**Background**

We sell home-care appliances online and want a twin-disc window cleaning robot for flat owners who can't safely reach the outside of their windows. It goes out by parcel post, and returns eat our margin. We plan 30,000 a year. The maker moulds plastics and assembles small appliances.

**Goals**

- Clean upright panes down to 350 x 350 mm.
- Carry 120 ml of cleaning liquid and wet the glass itself.
- If the mains fails, stay on the glass for at least 20 minutes with a full tank, and sound an alarm.
- Obey our 38 kHz infrared remote from the room while it works outside the pane.
- Let the user take the cleaning pads off for washing without tools.

**Constraints**

- At most 85 mm off the glass, to pass behind blinds and bars, and at most 1.3 kg dry.
- Takes the common 144 mm twin-disc cloth bonnets, 15 mm high when fitted.
- The robot runs from our 24 V, 3.75 A adapter and is rated at 72 W. The adapter's locking 5.5 x 2.1 mm plug has an M8 x 0.75 union nut, 12 mm across.
- The safety rope ends in an M5 screw and may jerk with 600 N when it catches a fall.
- Drips and spray must not stop it.
- Survives an 80 cm drop in its carton; any battery needs UN 38.3 clearance for parcels.
- Ex-works cost under 45 euros.
- The maker's mould slides move only square to the mould's opening. Assembly is by hand.

---

**What holds it on the glass**

I start with the weight. With 1.15 kg dry and 0.12 kg of liquid, the robot pulls down with 12.5 N, and only the friction of two cloths resists. One disc sticks as a pivot while the other turns and wipes, the body swings, and then they swap. So one pad must be able to carry the robot.

I aim for 4,000 Pa of suction. It acts fully inside a radius of 46 mm and fades through the cloth out to 64.5 mm. That gives 27 + 12 = 39 N a disc. For grip I count on a friction of only 0.37, an assumption: 39 x 0.37 = 14.4 N on one pad, against 12.5 N. The weight acts off the glass, so it also eases the upper pad; by how much has to be worked out. For drag I take higher figures, 0.5 on damp glass and 0.8 on dry. At a mean radius of 55 mm a disc then needs 1.1 N m damp and about 1.75 N m dry.

With the body level, the weight also asks 12.5 x 0.074 = 0.92 N m of the pivot. I can choose the wiping disc's sense so that its drag helps. With the body upright nothing offsets that drag, and even at equal friction the pivot sees about as much torque as it can give, with the weight on top. So a pivot that holds the body still there would slip, and the controller must let the body swing with the drag instead. How fast body and disc may then turn has to be worked out, and may cost some scrubbing. The wiping pad also pulls the pivot sideways then, with up to 1.1/0.148 = 7.4 N on damp glass. With the weight that makes √(12.5² + 7.4²) = 14.5 N, against 14.4 N that rest on an assumed friction. So suction must rise or drag fall, and this is the first thing to test on wet glass.

**Two pads, one fan**

The 144 mm bonnets fix the width. Centres 148 mm apart leave 4 mm between the pads and make the robot 292 mm long, which fits a 350 mm pane at any angle.

A fan for each disc would give short air paths, but it doubles the dearest motor, and 45 euros don't allow that. One fan stands in the middle over a shared duct in the chassis floor. Its 60 mm impeller runs at 30,000 rpm, a tip speed of 94 m/s, and 4,000 Pa is about 0.38 of the air's density times that speed squared. A 50 mm impeller would give (50/60)² of it, 2,800 Pa. One pad would then grip with 10 N, and the robot would slide.

The fan needs 0.012 N m, which is 38 W at that speed; the brushless motor takes 45 W and has its own two ball bearings. Impeller and shroud are moulded in PA6-GF30, welded, and balanced by milling. The shroud's neck runs in a trough with 0.5 mm of radial gap, which limits the air slipping back. The air leaves through six 1 mm slits in the cover.

**Turning the discs within 85 mm**

An upright motor on a spur train would be simple. But 114:1 takes about three layers of 8 mm gears above a case floor at 24 mm, then a 38 mm can and its tags: over 89 mm before any cover. So the motor lies flat beside the gears. A single-start worm drives a 34-tooth wheel, and an 11:37 spur pair follows, 114.4:1 in all.

I choose brushed 385-size motors without encoders, again for the price; a gyroscope and the motor current tell the controller what the body does. At 0.84 A a motor gives 22 mN m, and 22 x 114.4 x 0.6 = 1.5 N m at the disc, at 8,000/114.4 = 70 rpm. That is 18 W of shaft power from 20 W, which is hopeful for a brushed motor, so the speed under load is to be tested. Damp wiping and the wheel's seal need 1.16 N m. Dry glass needs 1.8, above the rating but below the 2.4 N m peak that one motor alone may draw. So the robot sprays before it wipes.

At that peak the spur teeth carry 2.4/0.0231 = 104 N. Over 7.6 mm of mesh, with a form factor of 0.3, the pinion's roots see about 36 MPa. The roots are therefore rounded; their fatigue life, warm, is still to be worked out. Pinion and worm wheel are one acetal moulding, whose worm teeth are hobbed afterwards; the output gear is PA6-GF30. A 683 ball bearing takes the brass worm's thrust, about 41 N at peak, both ways. The steel output shaft runs in two sintered bronze bushes. Suction within the wheel's seal pulls the chassis toward the glass with about 28 N; the seal's foam bears 12 N of it, and the lower bush's flange the rest. The worm doesn't lock itself, so the motor bridge must hold the pivot or let it yield.

A PTFE-faced foam ring seals each wheel to the chassis: 10 kPa on 1,190 mm² is 12 N, and costs 0.06 N m. The cloth ring snaps onto the wheel with five clips ramped both ways, so it pulls off by hand.

**Water below, current above**

The tank closes the end that hangs down; battery and main board lie at the other. A pressure nozzle would need a stronger pump and would wet the glass in jets. I use two 16 mm ultrasonic atomisers at the waist, 43 mm each side of the middle and clear of both pads, so one is on the leading side when it moves sideways. A small pump sends water past both and back to the vented tank, so the meshes are wetted without pressure. A weighted pick-up on a limp tube follows the water as the body turns.

**Shells, moulds and fittings**

At 30,000 a year the plastics are moulded and the foams die-cut. The chassis is flame-retardant PC-ABS, as it carries the battery. Cover, tank, wheels and rings are ABS. Tank and button are smoke-tinted, so the level shows and lamps and infrared pass through the button. Two more infrared receivers face the glass from slanted hoods in the right waist. No slide can follow their axes, so those holes are drilled in a jig.

The supply socket sits in a 14 mm niche, with room for the 12 mm union nut. The rope's brass anchor is pressed into the chassis from inside. A sideways jerk of 600 N bears on 7 x 10 mm, 8.6 MPa on average, and up to four times that at the mouth, where the rope pulls. The boss's 1.5 mm top wall must be calculated for it.

Motors, fan motor, pump, atomisers, battery, speaker, hoses and screws are bought. Leads plug into the main board, except those of the two slanted receivers, which are soldered to the button board. Only like loads have like plugs. No wire crosses a turning joint. The hoses are silicone, 2 mm bore and 4 mm across (the pick-up's is 3.5 mm), and bend at 6 mm.

**Building it and opening it again**

Both drives are built aside, greased, and screwed into the chassis. Atomisers, socket, battery and pump follow, then duct cover, fan, hoses and board. The cover brings its button board on one ribbon and is screwed on from below. The tank plugs straight down into two silicone couplings. Wheels and pads come last.

Service is the price of hidden screws. One tank screw lies under the lower wheel, and the tank overlaps the cover's end wall. To reach the battery you take off both pads, the lower wheel, the tank, the cover and then the main board, which lies over it.

**Against the brief**

- Panes from 350 mm: met for fit, 292 mm long. Grip while it walks is missed until the pivot yields and can bear more than 14.5 N: how fast body and disc may turn has to be worked out, and then tested on wet glass. Edges and corners are missed: the round pads wipe out to 64.5 mm but stop at 72 mm, so 72 - 64.5 = 7.5 mm along each edge and 72 x 1.41 - 64.5 = 37 mm of each diagonal stay unwiped. The bonnets set this; can you accept it?
- Off the glass: met, 75 mm of 85. Dry mass: met, 1.15 kg of 1.3.
- Bonnets, and pads off without tools: met by layout, 144 mm across and 15 mm high, on snap clips; clip life is to be tested.
- Liquid, 120 ml: to be tested. I estimate 129 ml of room, which is little to spare. How well the atomisers wet the glass is to be tested too.
- Hold without mains: missed at the lowest charge it may start with. The discs stop and the fan drops to 25,000 rpm, 2,800 Pa and 27 W. The 14.8 V, 750 mAh pack gives 11.1 Wh, just under 25 minutes before losses. But the controller allows a start from 15.6 V, with about two thirds of the charge left: some 16 minutes, against 20. That voltage must rise, and the time then be tested. Both pads then grip with 55 x 0.37 = 20 N against 12.5 N. The speaker gives the alarm.
- 72 W rated: missed until the controller has a limit that isn't in the model yet. With one disc at its rating the robot takes 1.88 + 0.84 + 0.17 = 2.89 A, or 69 W, and the pivot's motor adds to that while it swings the body. Both at their limit would take 3.74 A, 90 W, which leaves next to nothing of the adapter's 3.75 A. So the controller must read the mean intake of both disc motors on their common shunt, and slow them, the wiping one first, to keep it within 0.95 A. That makes 1.88 + 0.95 + 0.17 = 3 A, or 72 W. Whatever the pivot's motor takes beyond 0.95 - 0.84 = 0.11 A slows the wiping disc, which costs cleaning time.
- Plug and M5 rope screw: met, with a 14 mm niche for the 12 mm nut and an M5 anchor. The 600 N jerk is to be tested on the moulded boss.
- Remote through the pane: to be tested, also on coated glass.
- Drips and spray: to be tested; the exhaust slits are open, so the boards are lacquered. With the body upright or level a full tank covers the plug's vent, which needs a way to stop it dripping.
- Carton drop: to be tested. Screws hold the drives and the fan, and tape, ribs and a foam pad hold the battery.
- UN 38.3: to be tested; the pack's supplier must show the report.
- 45 euros: not costed, which must be done before release. The single fan, the brushed motors and the missing encoders serve it.
- Mould slides: the slanted holes are drilled; whether square slides free all else is to be settled with the maker.

The model below still lacks:

- the yielding pivot, and more suction or less drag: no release until it grips on wet glass.
- the 0.95 A limit: no release until the robot keeps to 72 W.
- the higher starting voltage: no release until it holds for 20 minutes.
- a vent that doesn't drip: no release until a full tank keeps its liquid as the body turns.

design.py (build123d, millimetres) builds the pieces and their assembly, and ends with product, the parts list, where each made piece names the folder of its shop programs. Its other words: bodies: what moves as one, the first standing still; joins: how the copies of a body hold; joints: a tree, each at 0 in the pose drawn; holds_by: the pair that keeps a setting, or hand, or load; flexible: thin and springy; stops: copies that meet at the end of a range; couples: gears, screws, belts and cables; cables: drawn only; order: each copy with the way it comes from, and how far; show: about six seconds of the product at work; stands: false if it is held, hung or bolted down; mounted: what a wall, door or bench holds; yearly: how many are made in a year; spec: the ratings, loads, sizes and flows of such a product; drives: what moves each axis; tools: tool points with their payload; balances: it walks, flies, swims or balances. Part 1 of 3:

FILE: design.py
"""Twin-disc window cleaning robot, 292 x 144 x 75 mm.

Pieces are drawn with x across the body, y along it toward the button and z away from the glass.
HANG stands the whole robot upright on its pane.
"""
import math
from functools import cache

from build123d import *


# ---- Main sizes
LENGTH, PAD_D, HEIGHT = 292, 144, 75
DISC_Y = (LENGTH - PAD_D) / 2
WALL, THIN, DRAFT, SKIN_DRAFT = 2.2, 2, 0.7, 2
BASE, FLOOR, SEAM, REVEAL, LIP = 20, 22, 32, 0.3, 2
REBATE_Z = SEAM + LIP + 0.2

# ---- Skin: a quarter of the plan at the seam as (x, y, corner radius), the dome, and the cove down each edge
PLAN = [(14, 131.3, 260), (42, 128.5, 24), (58.6, 92, 100), (64.7, 39.5, 7), (58, 31, 9)]
TANK_END_MORE = 1.5  # the tank's end is so much longer than the button's
CROWN_Y, DOME_ALONG, DOME_ACROSS, DOME_EDGE, TANK_ROUND = 11, 735, 145, 0.8, 2.2
COVE_X, COVE_Y, COVE_Z, COVE_R, COVE_SWEEP, COVE_LEAN = 60.4, 17, 59.2, 10, 580, 12
# Exhaust grooves as (x at the button end, x at the tank end, half length, slit from y, slit to y)
GROOVES = [(23.4, 25.4, 41.3, 33.5, -33.5), (30.3, 32, 36.4, 26.5, -26.5), (37.3, 38.6, 31.4, 19, -19)]
GROOVE_W, GROOVE_DEPTH, SLIT_W = 2.6, 1, 1
SLIT_RIB_AT, SLIT_RIB_L, SLIT_RIB_Z = (31, 9), 24, 65.3
BUTTON_Y, BUTTON_W, BUTTON_R, BUTTON_GAP = 65.5, 18.2, 5, 0.25
GRILLE_X, GRILLE_Z, GRILLE_PITCH, GRILLE_HOLE = -10.5, 42, 2.3, 1.2
# Fine seams set off the side grips: along each cove, and down the wall at its ends
GRIP_SEAM, GRIP_SEAM_IN, GRIP_TOP = 0.3, 0.5, 102.5
# Two bright bezels sit in hoods at the ends of the right waist, and face the glass at a slant
HOOD_AT, HOOD_SWING, HOOD_DIP, HOOD_BORE, BEZEL_D, BEZEL_PROUD = (61.2, 32.2, 39.3), 31, 30, 7, 7.9, 1.6
HOOD_DEPTH, HOOD_SEAT, BEZEL_L, BEZEL_CONE, BEZEL_PLAY, EYE_D = 10, 8, 5, 0.3, 0.1, 5  # each holds an infrared receiver, which takes the remote through the pane
# A hood swells out of the wall: its crest as (y, x), and its section as (z, share of the swell)
HOOD_CREST = [(22, 65.8), (26, 65.8), (29, 65.8), (32, 65.8), (35, 65.7), (38, 65.3), (41, 64.7), (44, 63.9), (47, 63)]
HOOD_SECTION = [(49, 0), (47.3, 0.09), (45.9, 0.3), (44.6, 0.59), (42.9, 0.87), (40.3, 1), (37.3, 0.87), (35.3, 0.53), (34.2, 0.2), (32.8, 0)]

# ---- Supply socket and rope anchor, in the chassis's left waist; places as (y, z)
WAIST_X = -PLAN[-1][0]
JACK_AT, JACK_THREAD, JACK_NOSE, JACK_FLANGE, JACK_NUT = (17, 37.6), 8, 4, 1, 2
NICHE_W, NICHE_R, NICHE_WALL = 14, 5, 1.6  # room for the plug's 12 mm union nut
ANCHOR_AT, ANCHOR_D, ANCHOR_L, ANCHOR_GRIP, ANCHOR_FLANGE_D, ANCHOR_FLANGE_T, ANCHOR_THREAD = (-23.5, 27), 7, 10, 0.08, 9.5, 1.5, 5

# ---- Tank: its edge in the dome, and the filler plug
TANK_Y, TANK_CORNER, TANK_Z, TANK_GAP, TANK_WALL = -55.7, (48.6, -48.2), 47, 0.25, 1.8
TANK_EDGE = [(49.6, -60, 60), (52.2, -79.6, 8), (70, -79.6, 0)]
PLUG_W, PLUG_TOP, PLUG_END, PLUG_T, VENT_Y = 16.4, -51.3, -84.5, 2, -70.5
FILLER_Y, FILLER_D, TETHER_Y, TETHER_D, TETHER_BARB = -68.3, 9, -81, 2.6, 3.4
DISH_Y, DISH_DEPTH = -53.6, 3.6

TUB_WALL, TUB_Z, SUMP_Z, OUTLET_AT, RETURN_AT = 1.5, 45.1, 27, (6, -111), (31, -60)
SUMP_EDGE = [(70, -68), (29, -68, 3), (29, -85, 8), (20.5, -95, 8), (20.5, -140)]

# ---- Pads, rings and wheels
CLOTH_T, PAD_H, HEM_R, ELASTIC_T = 4, 15, 53.5, 1.2  # the pile is drawn smooth
WHEEL_R, WHEEL_Z, WHEEL_TOP, HUB_D, HUB_Z, SPOKES, SPOKE_T = 50.8, 7, 14.6, 16, 7.8, 10, 1.3
RING_FLOOR, RING_GAP, RING_WALL, RING_RIBS, CROWN_R, CROWN_T, STUDS = 6, 0.2, 1.8, 15, 46, 1.6, 30
CLIPS, CLIP_R, CLIP_W, CLIP_T, CLIP_BARB = 5, 40, 8, 1.3, 0.5
RING_GASKET_R, RING_GASKET_W, RING_GASKET_T = 50.9, 3, 1.5  # squeezed by a third
# The wheel seal is soft EPDM foam, 10 kPa at its squeeze of 30%, faced with PTFE film: 12 N on the wheel's track, and a drag of 0.06 N m
TRACK_R, TRACK_W, TRACK_Z, FOAM_T, FILM_T, FOAM_SQUEEZE = 49.5, 4, 15.8, 4, 0.25, 1.2

# ---- Thread-forming screws, 2.9 mm, and where they go as (x, y, top of the chassis tower)
PILOT, PILOT_FILLED, CLEAR, BOSS, WELL = 2.3, 2.45, 3.2, 6, 6.2  # glass-filled nylon takes the wider pilot
COVER_SCREWS = [(i * 29, 121.3, 38) for i in (1, -1)] + [(x, j * y, z) for x, y, z in ((51.5, 20, REBATE_Z), (-58.4, 42, SEAM)) for j in (1, -1)]
TANK_SCREWS = [(28, -101, SUMP_Z), (-29, -122.5, 36)]
# Ribs on the chassis floor as (x, y, size in x, size in y)
FLOOR_RIBS = [(-21, 110, 31, 1.2), (15, 124.5, 1.2, 11), (44, 31, 26, 1.2), (-44.5, -33, 27, 1.2), (-2, -121, 47, 1.2), (16, -124, 1.2, 14)]

# ---- Disc drive, about its output axis: 34:1 worm and 37:11 spur stage, 114.4:1
SPUR_M, PINION_N, GEAR_N, SHIFT, FACE, GEAR_Z = 1.25, 11, 37, 0.35, 8, 25.1
ROOT_R = 0.38 * SPUR_M  # rounds the roots of the moulded spur teeth
WORM_M, WORM_D, WORM_N, WORM_LENGTH, BACKLASH = 1, 6.4, 34, 9, 0.2  # the module is the hob's, normal to the teeth
MOTOR_SHAFT_D, MOTOR_SHAFT_L, KNURL_D, WORM_DRILL, WORM_BORE = 2.3, 11, 2.4, 2.25, 2.38  # the bore is reamed 3/32 inch
LEAD_ANGLE = math.degrees(math.asin(WORM_M / WORM_D))  # 9 degrees
AXIAL_M = WORM_M / math.cos(math.radians(LEAD_ANGLE))
WORM_LEAD, WORM_WHEEL_D = math.pi * AXIAL_M, WORM_N * AXIAL_M
MOTOR_X, MOTOR_Z, MOTOR_FACE, MOTOR_D, MOTOR_L, MOTOR_HOLES = 39.5, 37, 2.5, 27.7, 38, 16  # 385 frame
IDLER_X = MOTOR_X - (WORM_D + WORM_WHEEL_D) / 2
IDLER_Y = math.sqrt((SPUR_M * (PINION_N + GEAR_N) / 2) ** 2 - IDLER_X**2)
MESH_ANGLE = math.degrees(math.atan2(IDLER_Y, IDLER_X))
WORM_Y, JOURNAL_Y, JOURNAL_D, JOURNAL_L, BEARING_D, PLATE_T = 5.5, 33.5, 3, 3, 7, 1.21  # 683 bearing
WORM_CLIP_D, WORM_CLIP_THICK, WORM_TAIL = 1.9, 0.5, 1.6  # DIN 6799 groove
PINION_Z, WORM_WHEEL_Z, WORM_WHEEL_TOP, PIN_D, PIN_L, PIN_Z, PIN_SEAT_Z = 25.5, 33.5, 40.5, 4, 20, 23, 26.6
LID_TOP, LUG_T, CRADLE_Y = 44.6, 2.5, -19
SHAFT_D, SHAFT_END_D, SHAFT_HEX, SHAFT_Z, SHOULDER_Z, SHAFT_TOP, RUNNING = 8, 6, 10, 9.6, 15.4, 41.5, 0.08
CLIP_D, CLIP_THICK, CLIP_Z = 5, 0.7, GEAR_Z + FACE + 0.1  # DIN 6799 groove
BUSH_D, BUSH_FLANGE, BUSH_TOP, SPIGOT_D, SPIGOT_Z, TOP_BUSH_D, TOP_BUSH_Z, TOP_BUSH_L = 12, 15, 25, 16, 17, 10, 35.6, 7
BUSH_GRIP = 0.08
CORD, CORD_SQUEEZE, GLAND_DEPTH = 1.5, 0.3, 2  # O-ring 16 x 1.5 on the spigot
CASE_BOSS_R, CASE_BOSS_ANGLES, CASE_BOSS_D, WORM_BOSS, DOWEL_D, DOWEL_L = 30.4, (120, 233, 307), 7.4, (50, 14), 5.1, 1.4

# ---- Duct and fan
DUCT_W, DUCT_L, DUCT_R, DECK_Z, GASKET_T, GASKET_SQUEEZE, INLET_D = 38, 89, 7, 31, 2, 0.6, 26
FAN_R, FAN_ROOF, FAN_STEP_R, FAN_SEAT, FAN_LUG_R, FAN_LUG_ANGLE = 35, 46, 21, 50, 39.5, 52
FAN_MOTOR_D, FAN_MOTOR_L, FAN_ROTOR_L, FAN_MOTOR_PCD, FAN_SHAFT_D = 35, 20, 11, 25, 3
IMPELLER_D, VANES, VANE_T, SHROUD_Z, PLATE_Z, IMPELLER_T, EYE_GAP = 60, 7, 1.2, 34, 41, 1.5, 0.5
FAN_BOSS_D, FAN_PLAY = 10.8, 0.1  # the motor's boss and the duct cover's ring centre the impeller in its trough
COOLING_R, COOLING_D = 11.5, 4  # three ways for air through the fan motor
TAP_AT = (13, 37.5)  # the pressure tapping in the duct

# ---- Spray
NOZZLE_X, NOZZLE_D, SEAL_D, SEAL_H, SEAL_SQUEEZE, CAP_Z, CAP_EAR, CAP_PORTS = 43, 16, 19, 4.6, 0.6, 28, 14.5, 6.6
HOSE_D, HOSE_BORE, HOSE_BEND, BARB_D, BARB_RIDGE, BARB_BORE, BARB_L = 4, 2, 6, 2.9, 3.15, 1.1, 7
HOSE_END_BORE, HOSE_END_L = 2.5, 5  # the nipples stretch a tube's ends
PUMP_AT, PUMP_D, PUMP_TOP, PUMP_PORTS, SLEEVE_D, SLEEVE_BORE, SLEEVE_L = (38, -27.5), 12, 50.5, 6, 15, 11.6, 12
ELBOW_BODY, ELBOW_LEG, COUPLING_D, COUPLING_BORE, COUPLING_L, PICK_UP_D, SINKER_D, SINKER_L = 2.5, 7.5, 6, 2.5, 17.8, 3.5, 9, 10
FEED_X, FEED_CLIPS, LOOP_Y, LEAD_CLIP = 41, (-58, -92), 25.5, (32.5, 23)  # where the hoses and the atomisers' leads are held

# ---- Electrics
BATTERY_AT, BATTERY_SIZE, TAPE_T, PAD_T = (-40.5, 64), (25.5, 59, 20.5), 1, 6  # four 502555 pouch cells, which swell toward the foam pad
BATTERY_TOP = FLOOR + TAPE_T + BATTERY_SIZE[2]
SPEAKER_D, SPEAKER_Y, SPEAKER_RIM = 20, 125.7, 2
BOARD_Z, BOARD_T, BOARD_CUT_R, SENSOR_AT = 48, 1.6, 38, (11.8, 50.4)
BOARD_EDGE = [(-46, 26.3, 2), (-37, 26.3, 2), (-37, 34, 1), (24, 34, 1), (24, 85, 2), (40, 85, 2), (40, 114.5, 5), (-39, 114.5, 3), (-46, 103, 3)]
BOARD_POSTS, DECK_POST = [(-41.5, 30.5), (-32, 100), (-2, 110.5)], (-14, 41)
# Board sockets as name: (x, y, turn, pins, pitch); 2.5 is JST XH, 2 is JST PH. Only like loads have like plugs
SOCKETS = {"supply": (-20, 53.5, 90, 5, 2.5), "battery": (-22.5, 76.5, 90, 3, 2.5), "fan": (0, 42.6, 0, 4, 2.5), "button": (-4, 95.5, 0, 6, 2),
           "upper motor": (20, 61.4, 90, 2, 2.5), "right nozzle": (20, 69.8, 90, 2, 2), "pump": (20, 78.2, 90, 3, 2),
           "lower motor": (-20, 66, 90, 2, 2.5), "left nozzle": (-21.5, 86.5, 90, 2, 2), "speaker": (-14, 110, 0, 4, 2)}
KEY_BOARD_Z, KEY_BOARD_SIZE, KEY_SCREW_Y, RIBBON_X, KEY_FLANGE_Z, KEY_FLANGE_T, KEY_PLAY = 60.4, (18.5, 39), 15, -7.5, 68.8, 1.2, 0.4
KEY_TRAVEL, SWITCH_H, STEM_D, STEM_L, STEM_GRIP = 0.3, 3.5, 3.5, 5.5, 0.04
RECEIVER_AT, EYE_PADS = (1.5, -7), [(7.5, 7.5), (7.5, -14)]  # on the button board


# ---------------------------------------------------------------- Shared shapes
def lean(height, angle=DRAFT):
    return abs(height) * math.tan(math.radians(angle))


def polar(r, angle):
    return r * math.cos(math.radians(angle)), r * math.sin(math.radians(angle))


def rounded(corners):
    """A face through (x, y, corner radius)."""
    corners = [(*c, 0)[:3] for c in corners]
    area = sum(a[0] * b[1] - b[0] * a[1] for a, b in zip(corners, corners[1:] + corners[:1]))
    corners = corners if area > 0 else corners[::-1]
    with BuildSketch(mode=Mode.PRIVATE) as s:
        Polygon(*[c[:2] for c in corners], align=None)
        for x, y, r in corners:
            if r:
                fillet(s.vertices().sort_by_distance((x, y, 0))[0], r)
    return s.sketch.face()


def grown(face, by, kind=Kind.ARC):
    return Face(face.outer_wire().offset_2d(by, kind)) if by else face


def drafted(face, root, tip, angle=DRAFT):
    """A plan face as a solid that narrows from z = root to z = tip; with a negative angle it widens."""
    solid = Solid.extrude(face.moved(Location((0, 0, root))), (0, 0, tip - root))
    if angle:
        sides = [f for f in solid.faces() if abs(f.normal_at().Z) < 0.5]
        solid = solid.draft(sides, Plane((0, 0, root), z_dir=(0, 0, tip - root)), angle)
    return solid


def dome_z(x, y):
    return HEIGHT - DOME_ACROSS + math.sqrt(DOME_ACROSS**2 - x**2) - (y - CROWN_Y) ** 2 / (2 * DOME_ALONG)


@cache
def plan(inset=0):
    half = PLAN + [(x, -y - TANK_END_MORE * (y > 100), r) for x, y, r in PLAN[::-1]]
    return grown(rounded(half + [(-x, y, r) for x, y, r in half[::-1]]), -inset, Kind.INTERSECTION)


@cache
def dome(inset=0):
    """All that lies under the doubly curved top."""
    r, half, sections = DOME_ACROSS - inset, 75, []
    for step in (-160, 0, 160):
        top = HEIGHT - inset - step**2 / (2 * (DOME_ALONG - inset))
        edge = top - r + math.sqrt(r**2 - half**2)
        with BuildSketch(Plane.XZ.offset(-CROWN_Y - step)) as s:
            with BuildLine():
                ThreePointArc((-half, edge), (0, top), (half, edge))
                Polyline((half, edge), (half, -10), (-half, -10), (-half, edge))
            make_face()
        sections.append(s.sketch.wire())
    return Solid.make_loft(sections)


@cache
def cove(side, inset=0):
    """The hollow along the right (1) or left (-1) edge of the dome."""
    r, sections = COVE_R + inset, []
    dx, dz = polar(r, COVE_LEAN)
    for step in (-130, 0, 130):
        z = COVE_Z + step**2 / (2 * COVE_SWEEP)
        foot, mid, knee = (side * COVE_X, z - r), (side * (COVE_X - 0.6 * r), z - 0.8 * r), (side * (COVE_X - dx), z - dz)
        with BuildSketch(Plane.XZ.offset(-COVE_Y - step)) as s:
            with BuildLine():
                Polyline(foot, (side * 90, z - r), (side * 90, knee[1] + 25), (knee[0] - side * lean(25, COVE_LEAN), knee[1] + 25), knee)
                ThreePointArc(knee, mid, foot)
            make_face()
        sections.append(s.sketch.wire())
    return Solid.make_loft(sections)


def coves(inset=0):
    return [cove(1, inset), cove(-1, inset)]


def walls(inset, bottom, top):
    """The plan between two heights on one side of the seam, leaning in from it."""
    near, far = sorted((bottom, top), key=lambda z: abs(z - SEAM))
    return drafted(plan(inset + lean(near - SEAM, SKIN_DRAFT)), near, far, SKIN_DRAFT)


@cache
def hull(side=0, top=0, bottom=SEAM):
    """Walls and dome, drawn in by so much at the side and at the top."""
    return (walls(side, bottom, 80) & dome(top)).solid()


@cache
def skin():
    """The cover's outside, with its coves and softened edges."""
    with BuildPart() as p:
        add(hull(0, 0, SEAM + REVEAL))
        add(coves(), mode=Mode.SUBTRACT)
        upright = [f for f in p.faces() if 0 < f.normal_at().Z < 0.1]
        crown = max((f for f in p.faces() if f.normal_at().Z > 0.9), key=lambda f: f.area)
        fillet({*crown.edges(), *(e for f in upright for e in f.edges() if e.bounding_box().min.Z > TANK_Z)}, DOME_EDGE)
    return p.part.solid()


@cache
def tank_plan(gap=0):
    """The tank's share of the plan."""
    side = [(TANK_CORNER[0] - 0.7, -40, 0), *TANK_EDGE, (70, -140, 0)]
    with BuildSketch() as s:
        add(rounded(side + [(-x, y, r) for x, y, r in side[::-1]]))
        r = (TANK_CORNER[0] ** 2 + (TANK_CORNER[1] - TANK_Y) ** 2) / (2 * (TANK_CORNER[1] - TANK_Y))
        with Locations((0, TANK_Y + r)):
            Circle(r, mode=Mode.SUBTRACT)
        fillet(s.vertices().group_by(Axis.Y)[-1], 1)
    return grown(s.sketch.face(), gap)


def slot(a, b, width):
    with BuildSketch() as s:
        SlotCenterPoint(((a[0] + b[0]) / 2, (a[1] + b[1]) / 2), b, width)
    return s.sketch.face()


def oblong(x, y, w, h, r=0):
    return rounded([(x + i * w / 2, y + j * h / 2, r) for i, j in ((-1, -1), (1, -1), (1, 1), (-1, 1))])


def disc(x, y, d):
    return Face(Wire.make_circle(d / 2, Plane((x, y, 0))))


def plug_plan(gap=0, top=PLUG_TOP):
    return slot((0, top - PLUG_W / 2), (0, PLUG_END + PLUG_W / 2), PLUG_W + 2 * gap)


def hood_plane(end):
    """The mouth of the hood at the button end (1) or the tank end (-1); its z points out."""
    x, y, z = HOOD_AT
    flat, down = polar(1, HOOD_DIP)
    along, across = polar(flat, HOOD_SWING)
    return Plane((x, end * y, z), x_dir=(along, end * across, 0), z_dir=(across, -end * along, -down))


def groove_axis(x_top, x_end, half, y):
    return x_end + (x_top - x_end) * (y + half) / (2 * half), y


def grille_holes():
    return [(GRILLE_X + GRILLE_PITCH * math.cos(math.radians(30)) * col, GRILLE_Z + GRILLE_PITCH * (k - (4 - abs(col)) / 2)) for col in range(-2, 3) for k in range(5 - abs(col))]


def post(x, y, d, root, tip, angle=DRAFT):
    """A round boss or core pin, d across at its tip."""
    plane = Plane((x, y, root), z_dir=(0, 0, tip - root))
    return Solid.make_cone(d / 2 + lean(tip - root, angle), d / 2, abs(tip - root), plane) if angle else Solid.make_cylinder(d / 2, abs(tip - root), plane)


def bore(x, y, d, z0, z1):
    return post(x, y, d, z0, z1, 0)


def lead_in(x, y, d, mouth, end, c=0.4):
    """The chamfer at the mouth of a bore that runs toward z = end."""
    return post(x, y, d - 0.2, mouth, mouth + math.copysign(c + 0.1, end - mouth), 45)


def seat(x, y, d, mouth, end, c=0.4):
    """A plain bore with its lead-in."""
    return bore(x, y, d, mouth, end) + lead_in(x, y, d, mouth, end, c)


def peg(x, y, d, root, tip, c=0.4, angle=0):
    """A spigot with a chamfered tip."""
    neck = tip - math.copysign(c, tip - root)
    return post(x, y, d, root, neck, angle) + post(x, y, d - 2 * c, neck, tip, 45)


def pilot(x, y, mouth, end, d=PILOT):
    """The drafted hole for a thread-forming screw."""
    return post(x, y, d + 0.1 - 2 * lean(end - mouth, 0.5), mouth, end, 0.5)


def rib(x, y, w, h, root, tip, turn=0):
    """A drafted block, w x h at its tip, turned about the z axis."""
    more = 2 * lean(tip - root)
    return drafted(oblong(x, y, w + more, h + more), root, tip).rotate(Axis.Z, turn)


def rod_y(x, z, d, y0, y1):
    return Solid.make_cylinder(d / 2, y1 - y0, Plane((x, y0, z), x_dir=(0, 0, -1), z_dir=(0, 1, 0)))


def on_waist(y, z, x=WAIST_X):
    """A place on the left waist; its z points out."""
    return Plane((x, y, z), x_dir=(0, 1, 0), z_dir=(-1, 0, 0)).location


def fork(x, y, gap, length, root, tip, turn=0):
    """Two prongs that hold a hose or a lead, which runs along y before the turn."""
    return [Pos(x, y) * rib(side * (gap / 2 + 0.6), 0, 1.2, length, root, tip, turn) for side in (1, -1)]


def turned(points, angle=360):
    """An (r, z, corner radius) outline revolved about z."""
    return Solid.revolve(Plane.XZ * rounded(points), angle, Axis.Z)


def barb(x, y, root, way=1):
    """A barbed nipple for silicone tube of 2 mm bore."""
    outline = [(0, -1), (BARB_D + 0.05, -1), (BARB_D - 0.05, BARB_L - 3), (BARB_RIDGE, BARB_L - 2.7), (BARB_RIDGE, BARB_L - 2.4), (HOSE_BORE + 0.2, BARB_L), (0, BARB_L)]
    return Pos(x, y, root) * turned([(d / 2, way * z) for d, z in outline])


def barb_bore(x, y, z0, z1):
    """The way through a nipple, cored from both ends."""
    return [post(x, y, BARB_BORE, z, (z0 + z1) / 2, 0.5) for z in (z0, z1)]


def double_d(d, flats):
    return (disc(0, 0, d) & oblong(0, 0, flats, 2 * d)).face()


def hexagon(flats):
    return rounded([polar(flats / math.sqrt(3), 60 * k) for k in range(6)])


def gear_face(module, teeth, shift=0, phase=0, root_r=0):
    """An involute wheel, 20 degrees, with the middle of a tooth at the angle phase."""
    pitch, pressure = module * teeth / 2, math.radians(20)
    base, tip, root = pitch * math.cos(pressure), pitch + module * (1 + shift), pitch - module * (1.25 - shift)
    thick = module * (math.pi / 2 + 2 * shift * math.tan(pressure)) - BACKLASH / 2
    involute = lambda a: math.tan(a) - a
    half = lambda r: math.degrees(thick / (2 * pitch) + involute(pressure) - involute(math.acos(base / max(r, base))))
    foot, edges = max(base, root), []
    for k in range(teeth):
        mid = phase + 360 * k / teeth
        for side in (-1, 1):
            edges.append(Edge.make_three_point_arc(*(polar(r, mid + side * half(r)) for r in (foot, (foot + tip) / 2, tip))))
            if foot > root:
                edges.append(Edge.make_line(polar(root, mid + side * half(foot)), polar(foot, mid + side * half(foot))))
        edges.append(Edge.make_line(polar(tip, mid - half(tip)), polar(tip, mid + half(tip))))
        edges.append(Edge.make_line(polar(root, mid + half(foot)), polar(root, mid + 360 / teeth - half(foot))))
    face = Face(Wire.combine(edges)[0])
    return face.fillet_2d(root_r, face.vertices().sort_by_distance((0, 0, 0))[: 2 * teeth]) if root_r else face


DRIVES = [Pos(0, DISC_Y), Pos(0, -DISC_Y) * Rot(0, 0, 180)]
CASE_MOUNTS = [polar(CASE_BOSS_R, a) for a in CASE_BOSS_ANGLES]
FAN_LUGS = [polar(FAN_LUG_R, a) for a in (FAN_LUG_ANGLE, 180 - FAN_LUG_ANGLE, 180 + FAN_LUG_ANGLE, -FAN_LUG_ANGLE)]
FAN_SCREWS = [polar(FAN_MOTOR_PCD / 2, a) for a in (90, 210, 330)]
COOLING = [polar(COOLING_R, a) for a in (30, 150, 270)]
CAP_SCREWS = [(i * NOZZLE_X, j * CAP_EAR) for i in (1, -1) for j in (1, -1)]
KEY_SCREWS = [(0, BUTTON_Y + j * KEY_SCREW_Y) for j in (1, -1)]
DECK_TOP, BOARD_TOP, KEY_BOARD_TOP = DECK_Z + THIN, BOARD_Z + BOARD_T, KEY_BOARD_Z + BOARD_T
PANEL_X = WAIST_X + JACK_NOSE + JACK_FLANGE + 0.2
HOSE_LOW, HOSE_MID, HOSE_HIGH = FLOOR + HOSE_D / 2 + 0.2, FAN_ROOF + HOSE_D / 2 + 0.2, 62.5
# The tank's two ports, each with the way that its elbow points
PORTS = [(*OUTLET_AT, 0), (*RETURN_AT, 90)]


# ---------------------------------------------------------------- Housing
def hood(end):
    """The blister that carries a fitting: its mouth faces the glass, and it sinks into the shoulder."""
    sections = []
    for y, crest in HOOD_CREST:
        foot = (plan() & oblong(0, y, 140, 0.01)).bounding_box().max.X - 0.25
        line = [Vector(foot + share * (crest - foot) - lean(z - SEAM, SKIN_DRAFT) * (1 - share), end * y, z) for z, share in HOOD_SECTION]
        back = [line[-1], line[-1] - Vector(1.5, 0), line[0] - Vector(1.5, 0), line[0]]
        sections.append(Wire([Edge.make_spline(line, parameters=list(range(len(line)))), *Wire.make_polygon(back, close=False).edges()]))
    return Solid.make_loft(sections).split(hood_plane(end), Keep.BOTTOM)


def hood_bore(end):
    """Drilled in a jig after moulding, as no slide moves along it; a larger drill's point forms the bezel's seat."""
    r, wide = HOOD_BORE / 2, HOOD_SEAT / 2
    return hood_plane(end) * turned([(0, BEZEL_PROUD), (wide, BEZEL_PROUD), (wide, 0), (r, -lean(wide - r, 31)), (r, -HOOD_DEPTH), (0, -HOOD_DEPTH - lean(r, 31))])


def niche(more=0, inner=PANEL_X):
    """The socket's niche, open to the side and toward the glass; with more, the tongue that holds it."""
    (y, z), half = JACK_AT, NICHE_W / 2 + more
    top, wide = z + half, half + lean(z + half - BASE + 1, 1)
    arch = rounded([(y - wide, BASE - 1), (y + wide, BASE - 1), (y + half, top, NICHE_R + more), (y - half, top, NICHE_R + more)])
    return Solid.extrude(Plane.YZ.offset(-80) * arch, (35, 0, 0)) & drafted(oblong(inner - 20, y, 40, 40), z, 60, 0.5) + drafted(oblong(inner - 20, y, 40, 40), z, BASE - 2, -0.5)


def grip_seams():
    """One seam follows each cove in the dome, and two run down the wall from its ends."""
    top = dome(GRIP_SEAM).faces().sort_by(Axis.Z)[-1]
    floors = [(top & cove(side, GRIP_SEAM_IN + GRIP_SEAM)) - cove(side, GRIP_SEAM_IN) for side in (1, -1)]
    along = [Solid.extrude(face, (0, 0, 1)) for floor in floors for face in floor.faces()]
    down = [drafted(oblong(0, y, 140, GRIP_SEAM), SEAM, top, 0) - walls(GRIP_SEAM, SEAM, 80) for y, top in ((GRIP_TOP, 70), (TANK_EDGE[-1][1], TANK_Z + 1))]
    return along + down


def groove_plans(width, ends):
    """The six exhaust grooves, or their slits; ends picks the two y from a row of GROOVES."""
    return [slot(*(groove_axis(side * x_top, side * x_end, half, y) for y in ends(half, *slit)), width) for side in (1, -1) for x_top, x_end, half, *slit in GROOVES]


def slits():
    """Through the wall only: the ribs under them stand."""
    return Compound([drafted(face, 60, 80, 0) for face in groove_plans(SLIT_W, lambda half, *slit: slit)]) - dome(WALL + 0.3)


def grille_pins(outer=135):
    return [rod_y(x, z, GRILLE_HOLE, 127.5, outer) for x, z in grille_holes()]


def socket_notch():
    return niche(NICHE_WALL + TANK_GAP)


def tank_opening(bottom=TANK_Z):
    return drafted(tank_plan(-lean(TANK_Z - bottom)), bottom, 80, -DRAFT)


def dish(more=0):
    """The finger dish above the filler plug."""
    z, r = dome_z(0, DISH_Y) - DISH_DEPTH, PLUG_W / 2 - 1.2
    return Pos(0, DISH_Y) * turned([(0, z - more), (r + 0.65 * more, z - more, 2.5 + more), (r + 3 + 1.1 * more, z + 7), (0, z + 7)])


def key_plan(more=0):
    return oblong(0, BUTTON_Y, BUTTON_W + 2 * more, BUTTON_W + 2 * more, BUTTON_R + more)


def cover_moulding():
    with BuildPart() as room:
        add(hull(WALL, WALL))
        add(coves(WALL), mode=Mode.SUBTRACT)
        add([post(x, y, BOSS, 75, z, 0.5) for x, y, z in COVER_SCREWS], mode=Mode.SUBTRACT)
        add([rib(math.copysign(abs(x) + 4, x), y, 5, 1.6 if x > 0 else 4.4, 55, REBATE_Z) for x, y, z in COVER_SCREWS if abs(y) < DISC_Y], mode=Mode.SUBTRACT)
        add([rib(x, y + BOSS + 0.5, 1.3, 10, 70, z + 0.3) for x, y, z in COVER_SCREWS if y > DISC_Y], mode=Mode.SUBTRACT)
        add([post(x, y, BOSS, 75, KEY_BOARD_TOP) for x, y in KEY_SCREWS], mode=Mode.SUBTRACT)
        add([drafted(key_plan(1.8), 75, KEY_FLANGE_Z + KEY_PLAY), dish(THIN)], mode=Mode.SUBTRACT)
        # A rib holds the speaker down; others stiffen the dome and carry the strips between the slits
        add(rib(GRILLE_X, SPEAKER_Y + 1.5, 1.1, 9, 70, GRILLE_Z + SPEAKER_D / 2 + 0.1), mode=Mode.SUBTRACT)
        add([rib(0, y, 120, 1.1, 76, dome_z(0, y) - WALL - 3.5) for y in (-40, 92)], mode=Mode.SUBTRACT)
        add([rib(i * SLIT_RIB_AT[0], j * SLIT_RIB_AT[1], SLIT_RIB_L, 1.3, 76, SLIT_RIB_Z) for i in (1, -1) for j in (1, -1)], mode=Mode.SUBTRACT)
    with BuildPart() as p:
        add(skin())
        add([hood(1), hood(-1)])
        add(room.part, mode=Mode.SUBTRACT)
        add(drafted(plan(1), SEAM, REBATE_Z, SKIN_DRAFT), mode=Mode.SUBTRACT)
        add([tank_opening(), socket_notch()], mode=Mode.SUBTRACT)
        add(grip_seams(), mode=Mode.SUBTRACT)
        add([dish(), drafted(key_plan(BUTTON_GAP + lean(5)), KEY_FLANGE_Z - 1, 76)], mode=Mode.SUBTRACT)
        # Exhaust: six grooves, each with a slit in its floor
        grooves = groove_plans(GROOVE_W, lambda half, *slit: (half - GROOVE_W / 2, GROOVE_W / 2 - half))
        add(Compound([drafted(face, 60, 80, 0) for face in grooves]) - dome(GROOVE_DEPTH), mode=Mode.SUBTRACT)
        add(slits(), mode=Mode.SUBTRACT)
        add(grille_pins(), mode=Mode.SUBTRACT)
        add([pilot(x, y, z, z + 12) for x, y, z in COVER_SCREWS], mode=Mode.SUBTRACT)
        add([pilot(x, y, KEY_BOARD_TOP, dome_z(x, y) - 2) for x, y in KEY_SCREWS], mode=Mode.SUBTRACT)
    return p.part


def make_cover():
    with BuildPart() as p:
        add(cover_moulding())
        add([hood_bore(1), hood_bore(-1)], mode=Mode.SUBTRACT)
    return p.part


def duct_plan(more=0):
    return oblong(0, 0, DUCT_W + 2 * more, DUCT_L + 2 * more, DUCT_R + more)


GLAND_D = SPIGOT_D + 0.1 + 2 * (CORD - CORD_SQUEEZE)


def waist_pins(outer=2):
    """The holes for the socket and for the rope anchor."""
    return [on_waist(*JACK_AT, PANEL_X) * bore(0, 0, JACK_THREAD + 0.2, outer, -THIN - 0.2), on_waist(*ANCHOR_AT) * bore(0, 0, ANCHOR_D, outer, -ANCHOR_L - 0.1)]


def make_chassis():
    towers, root = COVER_SCREWS + TANK_SCREWS, FLOOR - 1
    with BuildPart() as p:
        add(walls(0, BASE, SEAM))
        fillet(p.faces().sort_by(Axis.Z)[0].edges(), 1.2)
        add(drafted(plan(1.1), SEAM, SEAM + LIP, SKIN_DRAFT))
        add(drafted(plan(WALL - lean(LIP + 1, SKIN_DRAFT)), SEAM + LIP + 1, FLOOR, SKIN_DRAFT), mode=Mode.SUBTRACT)
        add([post(x, y, WELL + 3.4, root, z) for x, y, z in towers])
        # A tongue carries the socket. The rope anchor's boss stands on floor and wall, and a rib ties it in
        add(niche(NICHE_WALL, PANEL_X + THIN) & (walls(0, SEAM, 60) + walls(0.5, root, SEAM)))
        y, z = ANCHOR_AT
        add(rib(WAIST_X + ANCHOR_L / 2 + 0.5, y, ANCHOR_L - 1.2, ANCHOR_D + 4.4, root, z + ANCHOR_D / 2 + 1.5))
        add(rib(WAIST_X + 12, y - ANCHOR_D / 2 - 2.4, 22, 1.4, root, z + 2))
        add(drafted(duct_plan(), root, DECK_Z - GASKET_T + GASKET_SQUEEZE) - drafted(duct_plan(-THIN), root, DECK_Z, -DRAFT))
        add([post(x, y, BOSS + 0.6, root, DECK_Z) for x, y in FAN_LUGS] + [post(x, y, 4.4, DECK_Z, DECK_TOP - 0.4) for x, y in FAN_LUGS])
        add([post(x, y, BOSS, root, BOARD_Z, 0.5) for x, y in BOARD_POSTS] + [post(x, y, BOSS, root, CAP_Z) for x, y in CAP_SCREWS])
        # Nozzle seats with a notch for the leads, and the pump's socket
        for side in (1, -1):
            x = side * NOZZLE_X
            collar = post(x, 0, SEAL_D + 2.8, root, CAP_Z) - post(x, 0, SEAL_D + 0.1, CAP_Z + 1, root)
            add([rib(x, j * (SEAL_D / 2 + 1.7), 3.6, 1.6, root, CAP_Z - 0.3) for j in (1, -1)])
            add(fork(side * LEAD_CLIP[0], LEAD_CLIP[1], 2.2, 4, root, FLOOR + 5))
            add(collar - Pos(x, 0) * rib(SEAL_D / 2, 0, 6, 4, CAP_Z + 1, FLOOR + 0.8, 90 + side * LEAD_TURN))
        add(post(*PUMP_AT, SLEEVE_D + 2.2, root, FLOOR + SLEEVE_L, 0.5) - post(*PUMP_AT, SLEEVE_D - 0.4, FLOOR + SLEEVE_L + 1, root, 0.5))
        # Guides with a funnel hold the tank's couplings upright, and forks the feed hose
        for x, y, turn in PORTS:
            guide = post(x, y, COUPLING_D + 3, root, TUB_Z - 1, 0.5) - post(x, y, COUPLING_D, TUB_Z, root, 0.5) - lead_in(x, y, COUPLING_D + 0.4, TUB_Z - 1, root)
            add(guide - Pos(x, y) * rib(4, 0, 8, HOSE_D + 0.2, TUB_Z, root, turn))
        add([prong for y in FEED_CLIPS for prong in fork(FEED_X, y, HOSE_D - 0.3, 5, root, SUMP_Z - 0.4)])
        # Low ribs fence the battery in
        (x, y), (w, length, h) = BATTERY_AT, BATTERY_SIZE
        add([rib(x - 2, y + length / 2 + 1.1, 12, 1.2, root, FLOOR + 7), rib(x + w / 2 + 1.1, y - 15, 1.2, 12, root, FLOOR + 7), rib(x - w / 2 - 1.1, y + 8, 1.2, 16, root, FLOOR + 7)])
        # Two grooved rails and a rest carry the speaker
        y = SPEAKER_Y - SPEAKER_RIM / 2
        add([rib(GRILLE_X + side * (SPEAKER_D / 2 - 0.1), y, 3.6, 4.8, root, GRILLE_Z + 3) - rib(GRILLE_X, y, SPEAKER_D, SPEAKER_RIM, GRILLE_Z + 4, root) for side in (1, -1)])
        add(rib(GRILLE_X, y, 1.2, 4.8, root, GRILLE_Z - SPEAKER_D / 2))
        # Floor ribs
        add([rib(x, y, w, h, root, FLOOR + 3) for x, y, w, h in FLOOR_RIBS])
        for place in DRIVES:
            # A groove holds the wheel's seal and its film; the wheel's track runs between its walls
            inner, outer, lip, bed = TRACK_R - TRACK_W - 0.1, TRACK_R + 0.1, TRACK_Z - 0.5, TRACK_Z + FILM_T + FOAM_T - FOAM_SQUEEZE
            add(place * turned([(inner - 1.3, BASE + 1), (inner - 1.2, lip), (inner - 0.05, lip), (inner, bed), (outer, bed), (outer + 0.05, lip), (outer + 1.2, lip), (outer + 1.3, BASE + 1)]))
            # The gear case's spigot passes the floor in an O-ring; the screws within the seal are shut by their heads and clamped bosses
            add(place * post(0, 0, GLAND_D + 3.6, BASE + 1, BASE - 1.4))
            add(place * turned([(0, FLOOR - GLAND_DEPTH), (GLAND_D / 2 - 0.02, FLOOR - GLAND_DEPTH), (GLAND_D / 2, FLOOR - 0.3), (GLAND_D / 2 + 0.3, FLOOR), (0, FLOOR)]), mode=Mode.SUBTRACT)
            port = (place * disc(0, 0, 2 * (TRACK_R - TRACK_W - 1.5)) & duct_plan(-THIN - 1)).face()
            add(drafted(port, BASE - 1, FLOOR + 1, 0), mode=Mode.SUBTRACT)
            add([place * bore(x, y, d, BASE - 2, FLOOR + 1) for x, y, d in [(0, 0, SPIGOT_D + 0.3), *((*at, CLEAR) for at in CASE_MOUNTS)]], mode=Mode.SUBTRACT)
        add([niche(), *waist_pins()], mode=Mode.SUBTRACT)
        add([post(side * NOZZLE_X, 0, 10, BASE - 1, FLOOR + 0.1, 35) for side in (1, -1)], mode=Mode.SUBTRACT)
        add([post(x, y, WELL, BASE - 1, z - THIN, 0.5) for x, y, z in towers] + [post(x, y, 3, BASE - 1, BOARD_Z - 10.5, 0.5) for x, y in BOARD_POSTS], mode=Mode.SUBTRACT)
        add([bore(x, y, CLEAR, z - 3, z + 1) for x, y, z in towers] + [pilot(x, y, BOARD_Z, BOARD_Z - 8.5) for x, y in BOARD_POSTS], mode=Mode.SUBTRACT)
        add([pilot(x, y, DECK_TOP, FLOOR - 0.7) for x, y in FAN_LUGS] + [pilot(x, y, CAP_Z, FLOOR - 0.7) for x, y in CAP_SCREWS], mode=Mode.SUBTRACT)
    return p.part


def receiver_notch():
    """It lets the button's skirt dip over the infrared receiver."""
    return rib(RECEIVER_AT[0], BUTTON_Y - BUTTON_W / 2, 8, 5, KEY_FLANGE_Z - KEY_FLANGE_T - 1, KEY_FLANGE_Z + 0.2)


def make_button():
    foot, switch_top = KEY_FLANGE_Z - KEY_FLANGE_T, KEY_BOARD_TOP + SWITCH_H
    with BuildPart() as p:
        add(drafted(key_plan(lean(4)), KEY_FLANGE_Z, 76) & dome())
        fillet(p.faces().sort_by(Axis.Z)[-1].edges(), 0.4)
        add(drafted(key_plan(1.5), foot, KEY_FLANGE_Z))
        add(drafted(key_plan(-1.4), foot - 1, 76) & dome(1.6), mode=Mode.SUBTRACT)
        add(receiver_notch(), mode=Mode.SUBTRACT)
        # A pad bears on the switch's stem, and four springy fingers grip it
        root, tip, r = dome_z(0, BUTTON_Y) - 1, switch_top + 0.7, STEM_D / 2
        finger = [(r - STEM_GRIP, root), (r - STEM_GRIP, tip + 0.4), (r + 0.2, tip), (r + 1.15, tip), (r + 1.22, root)]
        add([Pos(0, BUTTON_Y) * turned(finger, 54).rotate(Axis.Z, a - 27) for a in range(45, 360, 90)])
        add(post(0, BUTTON_Y, STEM_D - 1, root, switch_top + STEM_L))
    return p.part


# ---------------------------------------------------------------- Tank
def plug_bulge():
    """The underside of the plug's recess."""
    return drafted(plug_plan(0.2 + TANK_WALL, -40), 78, 58) - dome(PLUG_T + TANK_WALL)


def tank_shell_bounds():
    return drafted(tank_plan(-TANK_GAP), TANK_Z - 1, 80)


def make_tank_shell():
    neck = dome_z(0, FILLER_Y)
    with BuildPart() as p:
        add(hull(0, 0, TANK_Z))
        fillet(p.faces().sort_by(Axis.Z)[-1].edges(), TANK_ROUND)
        add(hull(TANK_WALL, TANK_WALL) - plug_bulge(), mode=Mode.SUBTRACT)
        add(tank_shell_bounds(), mode=Mode.INTERSECT)
        add(post(0, FILLER_Y, FILLER_D + 3, neck - 3, neck - 7))
        add(drafted(plug_plan(0.2, -40), 58, 78, 0) - dome(PLUG_T), mode=Mode.SUBTRACT)
        # The rim of the plug's recess is rounded
        crown = max((f for f in p.faces() if f.normal_at().Z > 0.9), key=lambda f: f.area)
        fillet([e for e in crown.edges() if abs(e.center().X) < PLUG_W and e.center().Y > PLUG_END - 1], 0.8)
        add([bore(0, FILLER_Y, FILLER_D, 58, 78), bore(0, TETHER_Y, TETHER_D, 58, 78)], mode=Mode.SUBTRACT)
    return p.part


def tub_body(inset=0):
    """The tub's outside, or with an inset what lies so far within it."""
    top = 74
    with BuildPart() as p:
        add(drafted(plan(2.95 + inset), top, SUMP_Z + inset) & drafted(tank_plan(-1.1 - inset), top, SUMP_Z + inset))
        # The floor steps up over the lower drive, and arches over its motor
        add(drafted(grown(rounded([(70, -30), *SUMP_EDGE, (-70, -140), (-70, -30)]), inset), SUMP_Z - 1, TUB_Z + inset), mode=Mode.SUBTRACT)
        arch = rod_y(-MOTOR_X, MOTOR_Z, MOTOR_D + 5.5 + 2 * inset, -95, -35) & drafted(oblong(-MOTOR_X, -54, 60, 55 + 2 * inset), MOTOR_Z, 60, 2)
        add(arch, mode=Mode.SUBTRACT)
    return p.part


def make_tank_tub():
    floor = TUB_Z + TUB_WALL
    with BuildPart() as p:
        add(tub_body() - tub_body(TUB_WALL))
        add(dome(TANK_WALL), mode=Mode.INTERSECT)
        add(plug_bulge(), mode=Mode.SUBTRACT)
        add([post(x, y, BOSS, z + 1, z + 10) if z == SUMP_Z else post(x, y, BOSS, floor - 0.5, z) for x, y, z in TANK_SCREWS])
        # Two pointed spigots plug into the couplings as the tank goes down; inside, the outlet carries the pick-up
        spigot = [(0, 1), (BARB_RIDGE / 2 + 0.1, 1), (BARB_RIDGE / 2, 1 - BARB_L), (COUPLING_BORE / 2, -BARB_L), (0, -BARB_L)]
        add([Pos(x, y, TUB_Z) * turned(spigot) for x, y, turn in PORTS] + [barb(*OUTLET_AT, floor)])
        add([pilot(x, y, z, z + 8.4) for x, y, z in TANK_SCREWS] + [half for x, y, turn in PORTS for half in barb_bore(x, y, TUB_Z - BARB_L, floor + BARB_L)], mode=Mode.SUBTRACT)
    return p.part


def make_filler_plug():
    top, tether, r, stem = dome_z(0, FILLER_Y), dome_z(0, TETHER_Y), FILLER_D / 2, TETHER_D / 2 + 0.15
    with BuildPart() as p:
        add(drafted(plug_plan(), 58, 78, 0) & dome())
        fillet(p.faces().sort_by(Axis.Z)[-1].edges(), 0.5)
        add([dome(PLUG_T), bore(0, PLUG_END + PLUG_W / 2, 13, 58, 78) - dome(0.2)], mode=Mode.SUBTRACT)
        # A hollow stopper whose bead springs out under the neck, and a barbed peg that is pushed in from outside; the strap between them is thinned to fold back
        add(drafted(oblong(0, TETHER_Y + 4.7, 2 * PLUG_W, 4), 58, 78, 0) & dome(PLUG_T - 0.6), mode=Mode.SUBTRACT)
        add(Pos(0, FILLER_Y, top) * turned([(0, -1.2), (r + 0.3, -1.2), (r + 0.3, -7), (r + 0.7, -7.4), (r + 0.7, -7.7), (r - 0.5, -9), (0, -9)]))
        add(Pos(0, TETHER_Y, tether) * turned([(0, -1), (stem, -1), (stem, -4.3), (TETHER_BARB / 2, -4.3), (TETHER_BARB / 2, -5.1), (0.9, -8), (0, -8)]))
        add([post(0, FILLER_Y, 6.2, top - 10, top - 2), bore(0, VENT_Y, 1.6, top - 3, top + 1)], mode=Mode.SUBTRACT)
    return p.part


# ---------------------------------------------------------------- Disc drive, about its output axis
@cache
def gear_room(wall=0):
    """The plan of the gear case's room, or with a wall of its outside: output gear, worm wheel, worm and motor bay."""
    bay, way_, back, front = MOTOR_X + MOTOR_D / 2 + 0.35 + wall, MOTOR_X + WORM_D / 2 + 1.9 + wall, CRADLE_Y + THIN - wall, WORM_Y + 0.6 + wall
    end, r = JOURNAL_Y + JOURNAL_L + WORM_TAIL + 0.4 + wall if wall else JOURNAL_Y - THIN, 0.6 + wall
    with BuildSketch() as s:
        Circle(SPUR_M * GEAR_N / 2 + 1.9 + wall)
        add(disc(IDLER_X, IDLER_Y, WORM_WHEEL_D + 3.8 + 2 * wall))
        add(rounded([(10, back), (bay, back, r), (bay, front, r), (way_, front), (way_, end, r + 1.5), (IDLER_X, end), (10, 10)]))
    return s.sketch.face()


@cache
def gear_case_plan():
    """The outside with its four screw lugs."""
    x, y = WORM_BOSS
    with BuildSketch() as s:
        add(gear_room(THIN))
        add([disc(*at, CASE_BOSS_D) for at in CASE_MOUNTS + [WORM_BOSS]])
        add([slot(polar(CASE_BOSS_R - 8, a), polar(CASE_BOSS_R, a), 5.6) for a in CASE_BOSS_ANGLES] + [slot((x - 6, y - 6), (x, y), CASE_BOSS_D)])
    return s.sketch.face()


def worm_bearing_seat(way):
    """The lower (-1) or upper (1) half of the 683's seat: a shoulder on each side of the outer ring takes the worm's thrust, and the mouth is flared."""
    mid, end = JOURNAL_Y + JOURNAL_L / 2, JOURNAL_Y + JOURNAL_L + WORM_TAIL + 0.4
    return [rod_y(MOTOR_X, MOTOR_Z, BEARING_D, JOURNAL_Y - 0.05, JOURNAL_Y + JOURNAL_L + 0.05), rod_y(MOTOR_X, MOTOR_Z, BEARING_D - 1.6, JOURNAL_Y - THIN - 1, end),
            drafted(oblong(MOTOR_X, mid, BEARING_D + 0.6, JOURNAL_L + 0.7), MOTOR_Z, MOTOR_Z + 0.7 * way, 30)]


def bearing_core(root, tip):
    """Cores out the block round the seat."""
    return rib(MOTOR_X + 0.6, JOURNAL_Y + 2.4, 4.4, 4.4, root, tip)


CASE_MID = (FLOOR + MOTOR_Z) / 2

def make_gear_case():
    floor, plate_back = FLOOR + THIN, MOTOR_FACE + PLATE_T
    with BuildPart() as p:
        add(drafted(gear_case_plan(), MOTOR_Z, FLOOR))
        add(drafted(gear_room(), MOTOR_Z, floor), mode=Mode.SUBTRACT)
        add([peg(0, 0, SPIGOT_D, FLOOR, SPIGOT_Z, 0.4, DRAFT), post(0, 0, SPIGOT_D, floor, BUSH_TOP - 0.3), post(IDLER_X, IDLER_Y, PIN_D + 3, floor, PIN_SEAT_Z)])
        # Ribs form the slot for the motor plate, and the corner beside them is cored out
        add([rib(MOTOR_X + 2.2, MOTOR_FACE - 1.05, 25, 1.7, floor, MOTOR_Z - 3), rib(MOTOR_X - 3, plate_back + 1, 14, 1.7, floor, MOTOR_Z - 5), rib(MOTOR_X + 12, plate_back + 1.6, 1.2, 2.9, floor, MOTOR_Z - 5)])
        add([post(WORM_BOSS[0] - 2.6, WORM_BOSS[1] - 4.4, 2.4, FLOOR, MOTOR_Z - 3, 0.5), bearing_core(FLOOR, MOTOR_Z - BEARING_D / 2 - THIN)], mode=Mode.SUBTRACT)
        add([rod_y(MOTOR_X, MOTOR_Z, MOTOR_D, CRADLE_Y - 1, MOTOR_FACE), *worm_bearing_seat(-1)], mode=Mode.SUBTRACT)
        add([seat(0, 0, BUSH_D, SPIGOT_Z, BUSH_TOP, 0.3), seat(IDLER_X, IDLER_Y, PIN_D - 0.03, PIN_SEAT_Z, PIN_Z, 0.3)], mode=Mode.SUBTRACT)
        for x, y in CASE_MOUNTS + [WORM_BOSS]:
            add([pilot(x, y, FLOOR, CASE_MID, PILOT_FILLED), pilot(x, y, MOTOR_Z, CASE_MID, PILOT_FILLED), seat(x, y, DOWEL_D + 0.1, MOTOR_Z, MOTOR_Z - DOWEL_L - 0.1, 0.3)], mode=Mode.SUBTRACT)
    return p.part


def make_gear_lid():
    roof = LID_TOP - THIN
    with BuildPart() as p:
        add(drafted(gear_room(THIN), MOTOR_Z, LID_TOP))
        add(drafted(gear_case_plan(), MOTOR_Z, MOTOR_Z + LUG_T))
        add(rod_y(MOTOR_X, MOTOR_Z, MOTOR_D + 4.1, -30, 20) & drafted(oblong(MOTOR_X, (CRADLE_Y + WORM_Y + 0.4) / 2, 40, WORM_Y + 0.2 - CRADLE_Y), LID_TOP - 1, 60))
        add(drafted(gear_room(), MOTOR_Z, roof), mode=Mode.SUBTRACT)
        # The hump closes on the motor's can
        add(rod_y(MOTOR_X, MOTOR_Z, MOTOR_D, -40, 20) & drafted(oblong(MOTOR_X, (MOTOR_FACE + PLATE_T - 29.7) / 2, 40, MOTOR_FACE + PLATE_T + 30.3), MOTOR_Z - 1, 60), mode=Mode.SUBTRACT)
        add([*worm_bearing_seat(1), bearing_core(LID_TOP, roof)], mode=Mode.SUBTRACT)
        add([post(0, 0, TOP_BUSH_D + 4, roof, TOP_BUSH_Z), post(IDLER_X, IDLER_Y, PIN_D + 4, roof, WORM_WHEEL_TOP - 1.8)])
        add([peg(x, y, DOWEL_D, MOTOR_Z, MOTOR_Z - DOWEL_L, 0.3) for x, y in CASE_MOUNTS + [WORM_BOSS]])
        add([seat(0, 0, TOP_BUSH_D, TOP_BUSH_Z, TOP_BUSH_Z + TOP_BUSH_L), seat(IDLER_X, IDLER_Y, PIN_D - 0.02, WORM_WHEEL_TOP - 1.8, PIN_Z + PIN_L + 0.1, 0.5)], mode=Mode.SUBTRACT)
        add([bore(x, y, CLEAR, MOTOR_Z - 2, LID_TOP) for x, y in CASE_MOUNTS + [WORM_BOSS]], mode=Mode.SUBTRACT)
        # Shallow ribs cross the lid round a boss over the output shaft
        grid = [rib(k * 9, 0, 1.1, 2 * math.sqrt(22**2 - (k * 9) ** 2), roof + 1, LID_TOP + 0.3, turn) for k in (-2, -1, 0, 1, 2) for turn in (0, 90)]
        add(grid + [post(0, 0, 13, roof + 1, LID_TOP + 0.3)])
    return p.part


def make_output_gear():
    """Pressed on the shaft's square, so that the reversing torque finds no play."""
    mid, rim, square = GEAR_Z + FACE / 2, SPUR_M * (GEAR_N / 2 - 4), SHAFT_END_D - 0.05
    with BuildPart() as p:
        extrude(Pos(0, 0, GEAR_Z) * gear_face(SPUR_M, GEAR_N, -SHIFT, MESH_ANGLE, ROOT_R), FACE, dir=(0, 0, 1))
        for way in (1, -1):
            add(turned([(6.8, mid + way * 1.3, 0.6), (rim, mid + way * 1.3, 0.6), (rim + 0.1, mid + way * FACE), (6.7, mid + way * FACE)]), mode=Mode.SUBTRACT)
        extrude(Pos(0, 0, GEAR_Z) * oblong(0, 0, square, square, 0.4), FACE, dir=(0, 0, 1), mode=Mode.SUBTRACT)
        add(drafted(oblong(0, 0, square + 1, square + 1, 0.9), GEAR_Z, GEAR_Z + 1, 30), mode=Mode.SUBTRACT)
    return p.part


def make_worm_wheel():
    """The worm wheel and the pinion of the second stage in one moulding, about its pin. The wheel's teeth lie along the worm's thread, right-handed."""
    web, hub, rim, width = WORM_WHEEL_Z + 2.4, PIN_D / 2 + 2, WORM_WHEEL_D / 2 - 3, WORM_WHEEL_TOP - WORM_WHEEL_Z
    twist = math.degrees(2 * lean(width, LEAD_ANGLE) / WORM_WHEEL_D)
    with BuildPart() as p:
        extrude(Pos(0, 0, PINION_Z) * gear_face(SPUR_M, PINION_N, SHIFT, MESH_ANGLE + 180 + 180 / PINION_N, ROOT_R), WORM_WHEEL_Z - PINION_Z, dir=(0, 0, 1))
        add(Solid.extrude_linear_with_rotation(Pos(0, 0, WORM_WHEEL_Z) * gear_face(AXIAL_M, WORM_N, 0, -twist / 2), (0, 0, WORM_WHEEL_Z), (0, 0, width), twist))
        add(turned([(0, WORM_WHEEL_TOP - 2), (hub, WORM_WHEEL_TOP - 2), (hub + 0.1, web, 0.6), (rim, web, 0.6), (rim + 0.1, WORM_WHEEL_TOP + 1), (0, WORM_WHEEL_TOP + 1)]), mode=Mode.SUBTRACT)
        add([bore(0, 0, PIN_D + 3.5, PINION_Z, PIN_SEAT_Z + 0.1), seat(0, 0, PIN_D + 0.2, PIN_SEAT_Z + 0.1, WORM_WHEEL_TOP)], mode=Mode.SUBTRACT)
    return p.part


WORM_OUTSIDE, WORM_ROOT, WORM_NECK, WORM_COLLAR = WORM_D + 2 * WORM_M, WORM_D - 2.5 * WORM_M, 5.6, 3.8
WORM_MID, WORM_END, WORM_DEPTH = IDLER_Y - WORM_Y, JOURNAL_Y - WORM_Y, MOTOR_FACE + MOTOR_SHAFT_L - WORM_Y
WORM_FROM, WORM_TO, WORM_RELIEF = round(WORM_MID - WORM_LENGTH / 2, 1), round(WORM_MID + WORM_LENGTH / 2, 1), WORM_DEPTH + 0.2
WORM_GROOVE = WORM_CLIP_THICK + 0.1
WORM_GAP = WORM_LEAD / 2 + BACKLASH / 2 - 2 * lean(1.25 * WORM_M, 20)  # the groove's width at its root


def make_worm():
    """Single start, right-handed, along z from the motor's end. The motor's shaft bottoms in its bore; the bearing lies between its collar and a clip."""
    groove_z, tip, c = WORM_END + JOURNAL_L, WORM_END + JOURNAL_L + WORM_TAIL, 0.3
    outline = [(0, 0), (WORM_NECK - 2 * c, 0), (WORM_NECK, c), (WORM_NECK, WORM_RELIEF), (WORM_COLLAR, WORM_RELIEF), (WORM_COLLAR, WORM_FROM), (WORM_OUTSIDE, WORM_FROM), (WORM_OUTSIDE, WORM_TO),
               (WORM_COLLAR, WORM_TO), (WORM_COLLAR, WORM_END), (JOURNAL_D, WORM_END), (JOURNAL_D, groove_z), (WORM_CLIP_D, groove_z), (WORM_CLIP_D, groove_z + WORM_GROOVE),
               (JOURNAL_D, groove_z + WORM_GROOVE), (JOURNAL_D, tip - c), (JOURNAL_D - 2 * c, tip), (0, tip)]
    start, deep = WORM_MID - 2 * WORM_LEAD, (WORM_OUTSIDE - WORM_ROOT) / 2 + 0.2
    section = [(WORM_ROOT / 2 + r, start + way * (WORM_GAP / 2 + lean(r, 20))) for r, way in ((0, -1), (deep, -1), (deep, 1), (0, 1))]
    groove = Solid.sweep(Plane.XZ * rounded(section), Wire([Edge.make_helix(WORM_LEAD, WORM_LEAD, WORM_ROOT / 2, (0, 0, start))]), is_frenet=True)
    with BuildPart() as p:
        add(turned([(d / 2, z) for d, z in outline]).rotate(Axis.Z, 45))
        for k in range(4):
            add(Pos(0, 0, k * WORM_LEAD) * groove, mode=Mode.SUBTRACT)
        add([seat(0, 0, WORM_BORE, 0, WORM_DEPTH - 0.6, c), bore(0, 0, WORM_DRILL, 0, WORM_DEPTH)], mode=Mode.SUBTRACT)
    return p.part


PLATE_R, PLATE_FOOT, PLATE_BORE, PLATE_HOLE = MOTOR_D / 2 - 0.35, MOTOR_Z - FLOOR - THIN - 0.1, 10.1, 2.7
PLATE_CORNERS = [(-PLATE_R, -PLATE_FOOT, 1), (PLATE_R, -PLATE_FOOT, 1), (PLATE_R, PLATE_R, PLATE_R - 0.5), (-PLATE_R, PLATE_R, PLATE_R - 0.5)]


def make_motor_plate():
    """On the motor's face, z along the shaft; its square foot stands in the case's slot and takes the torque."""
    with BuildPart() as p:
        with BuildSketch():
            add(rounded(PLATE_CORNERS))
            Circle(PLATE_BORE / 2, mode=Mode.SUBTRACT)
            with Locations((MOTOR_HOLES / 2, 0), (-MOTOR_HOLES / 2, 0)):
                Circle(PLATE_HOLE / 2, mode=Mode.SUBTRACT)
        extrude(amount=PLATE_T)
    return p.part


SHAFT_TAP, SHAFT_TAP_DEPTH, SHAFT_DRILL_DEPTH = 4, 10, 13
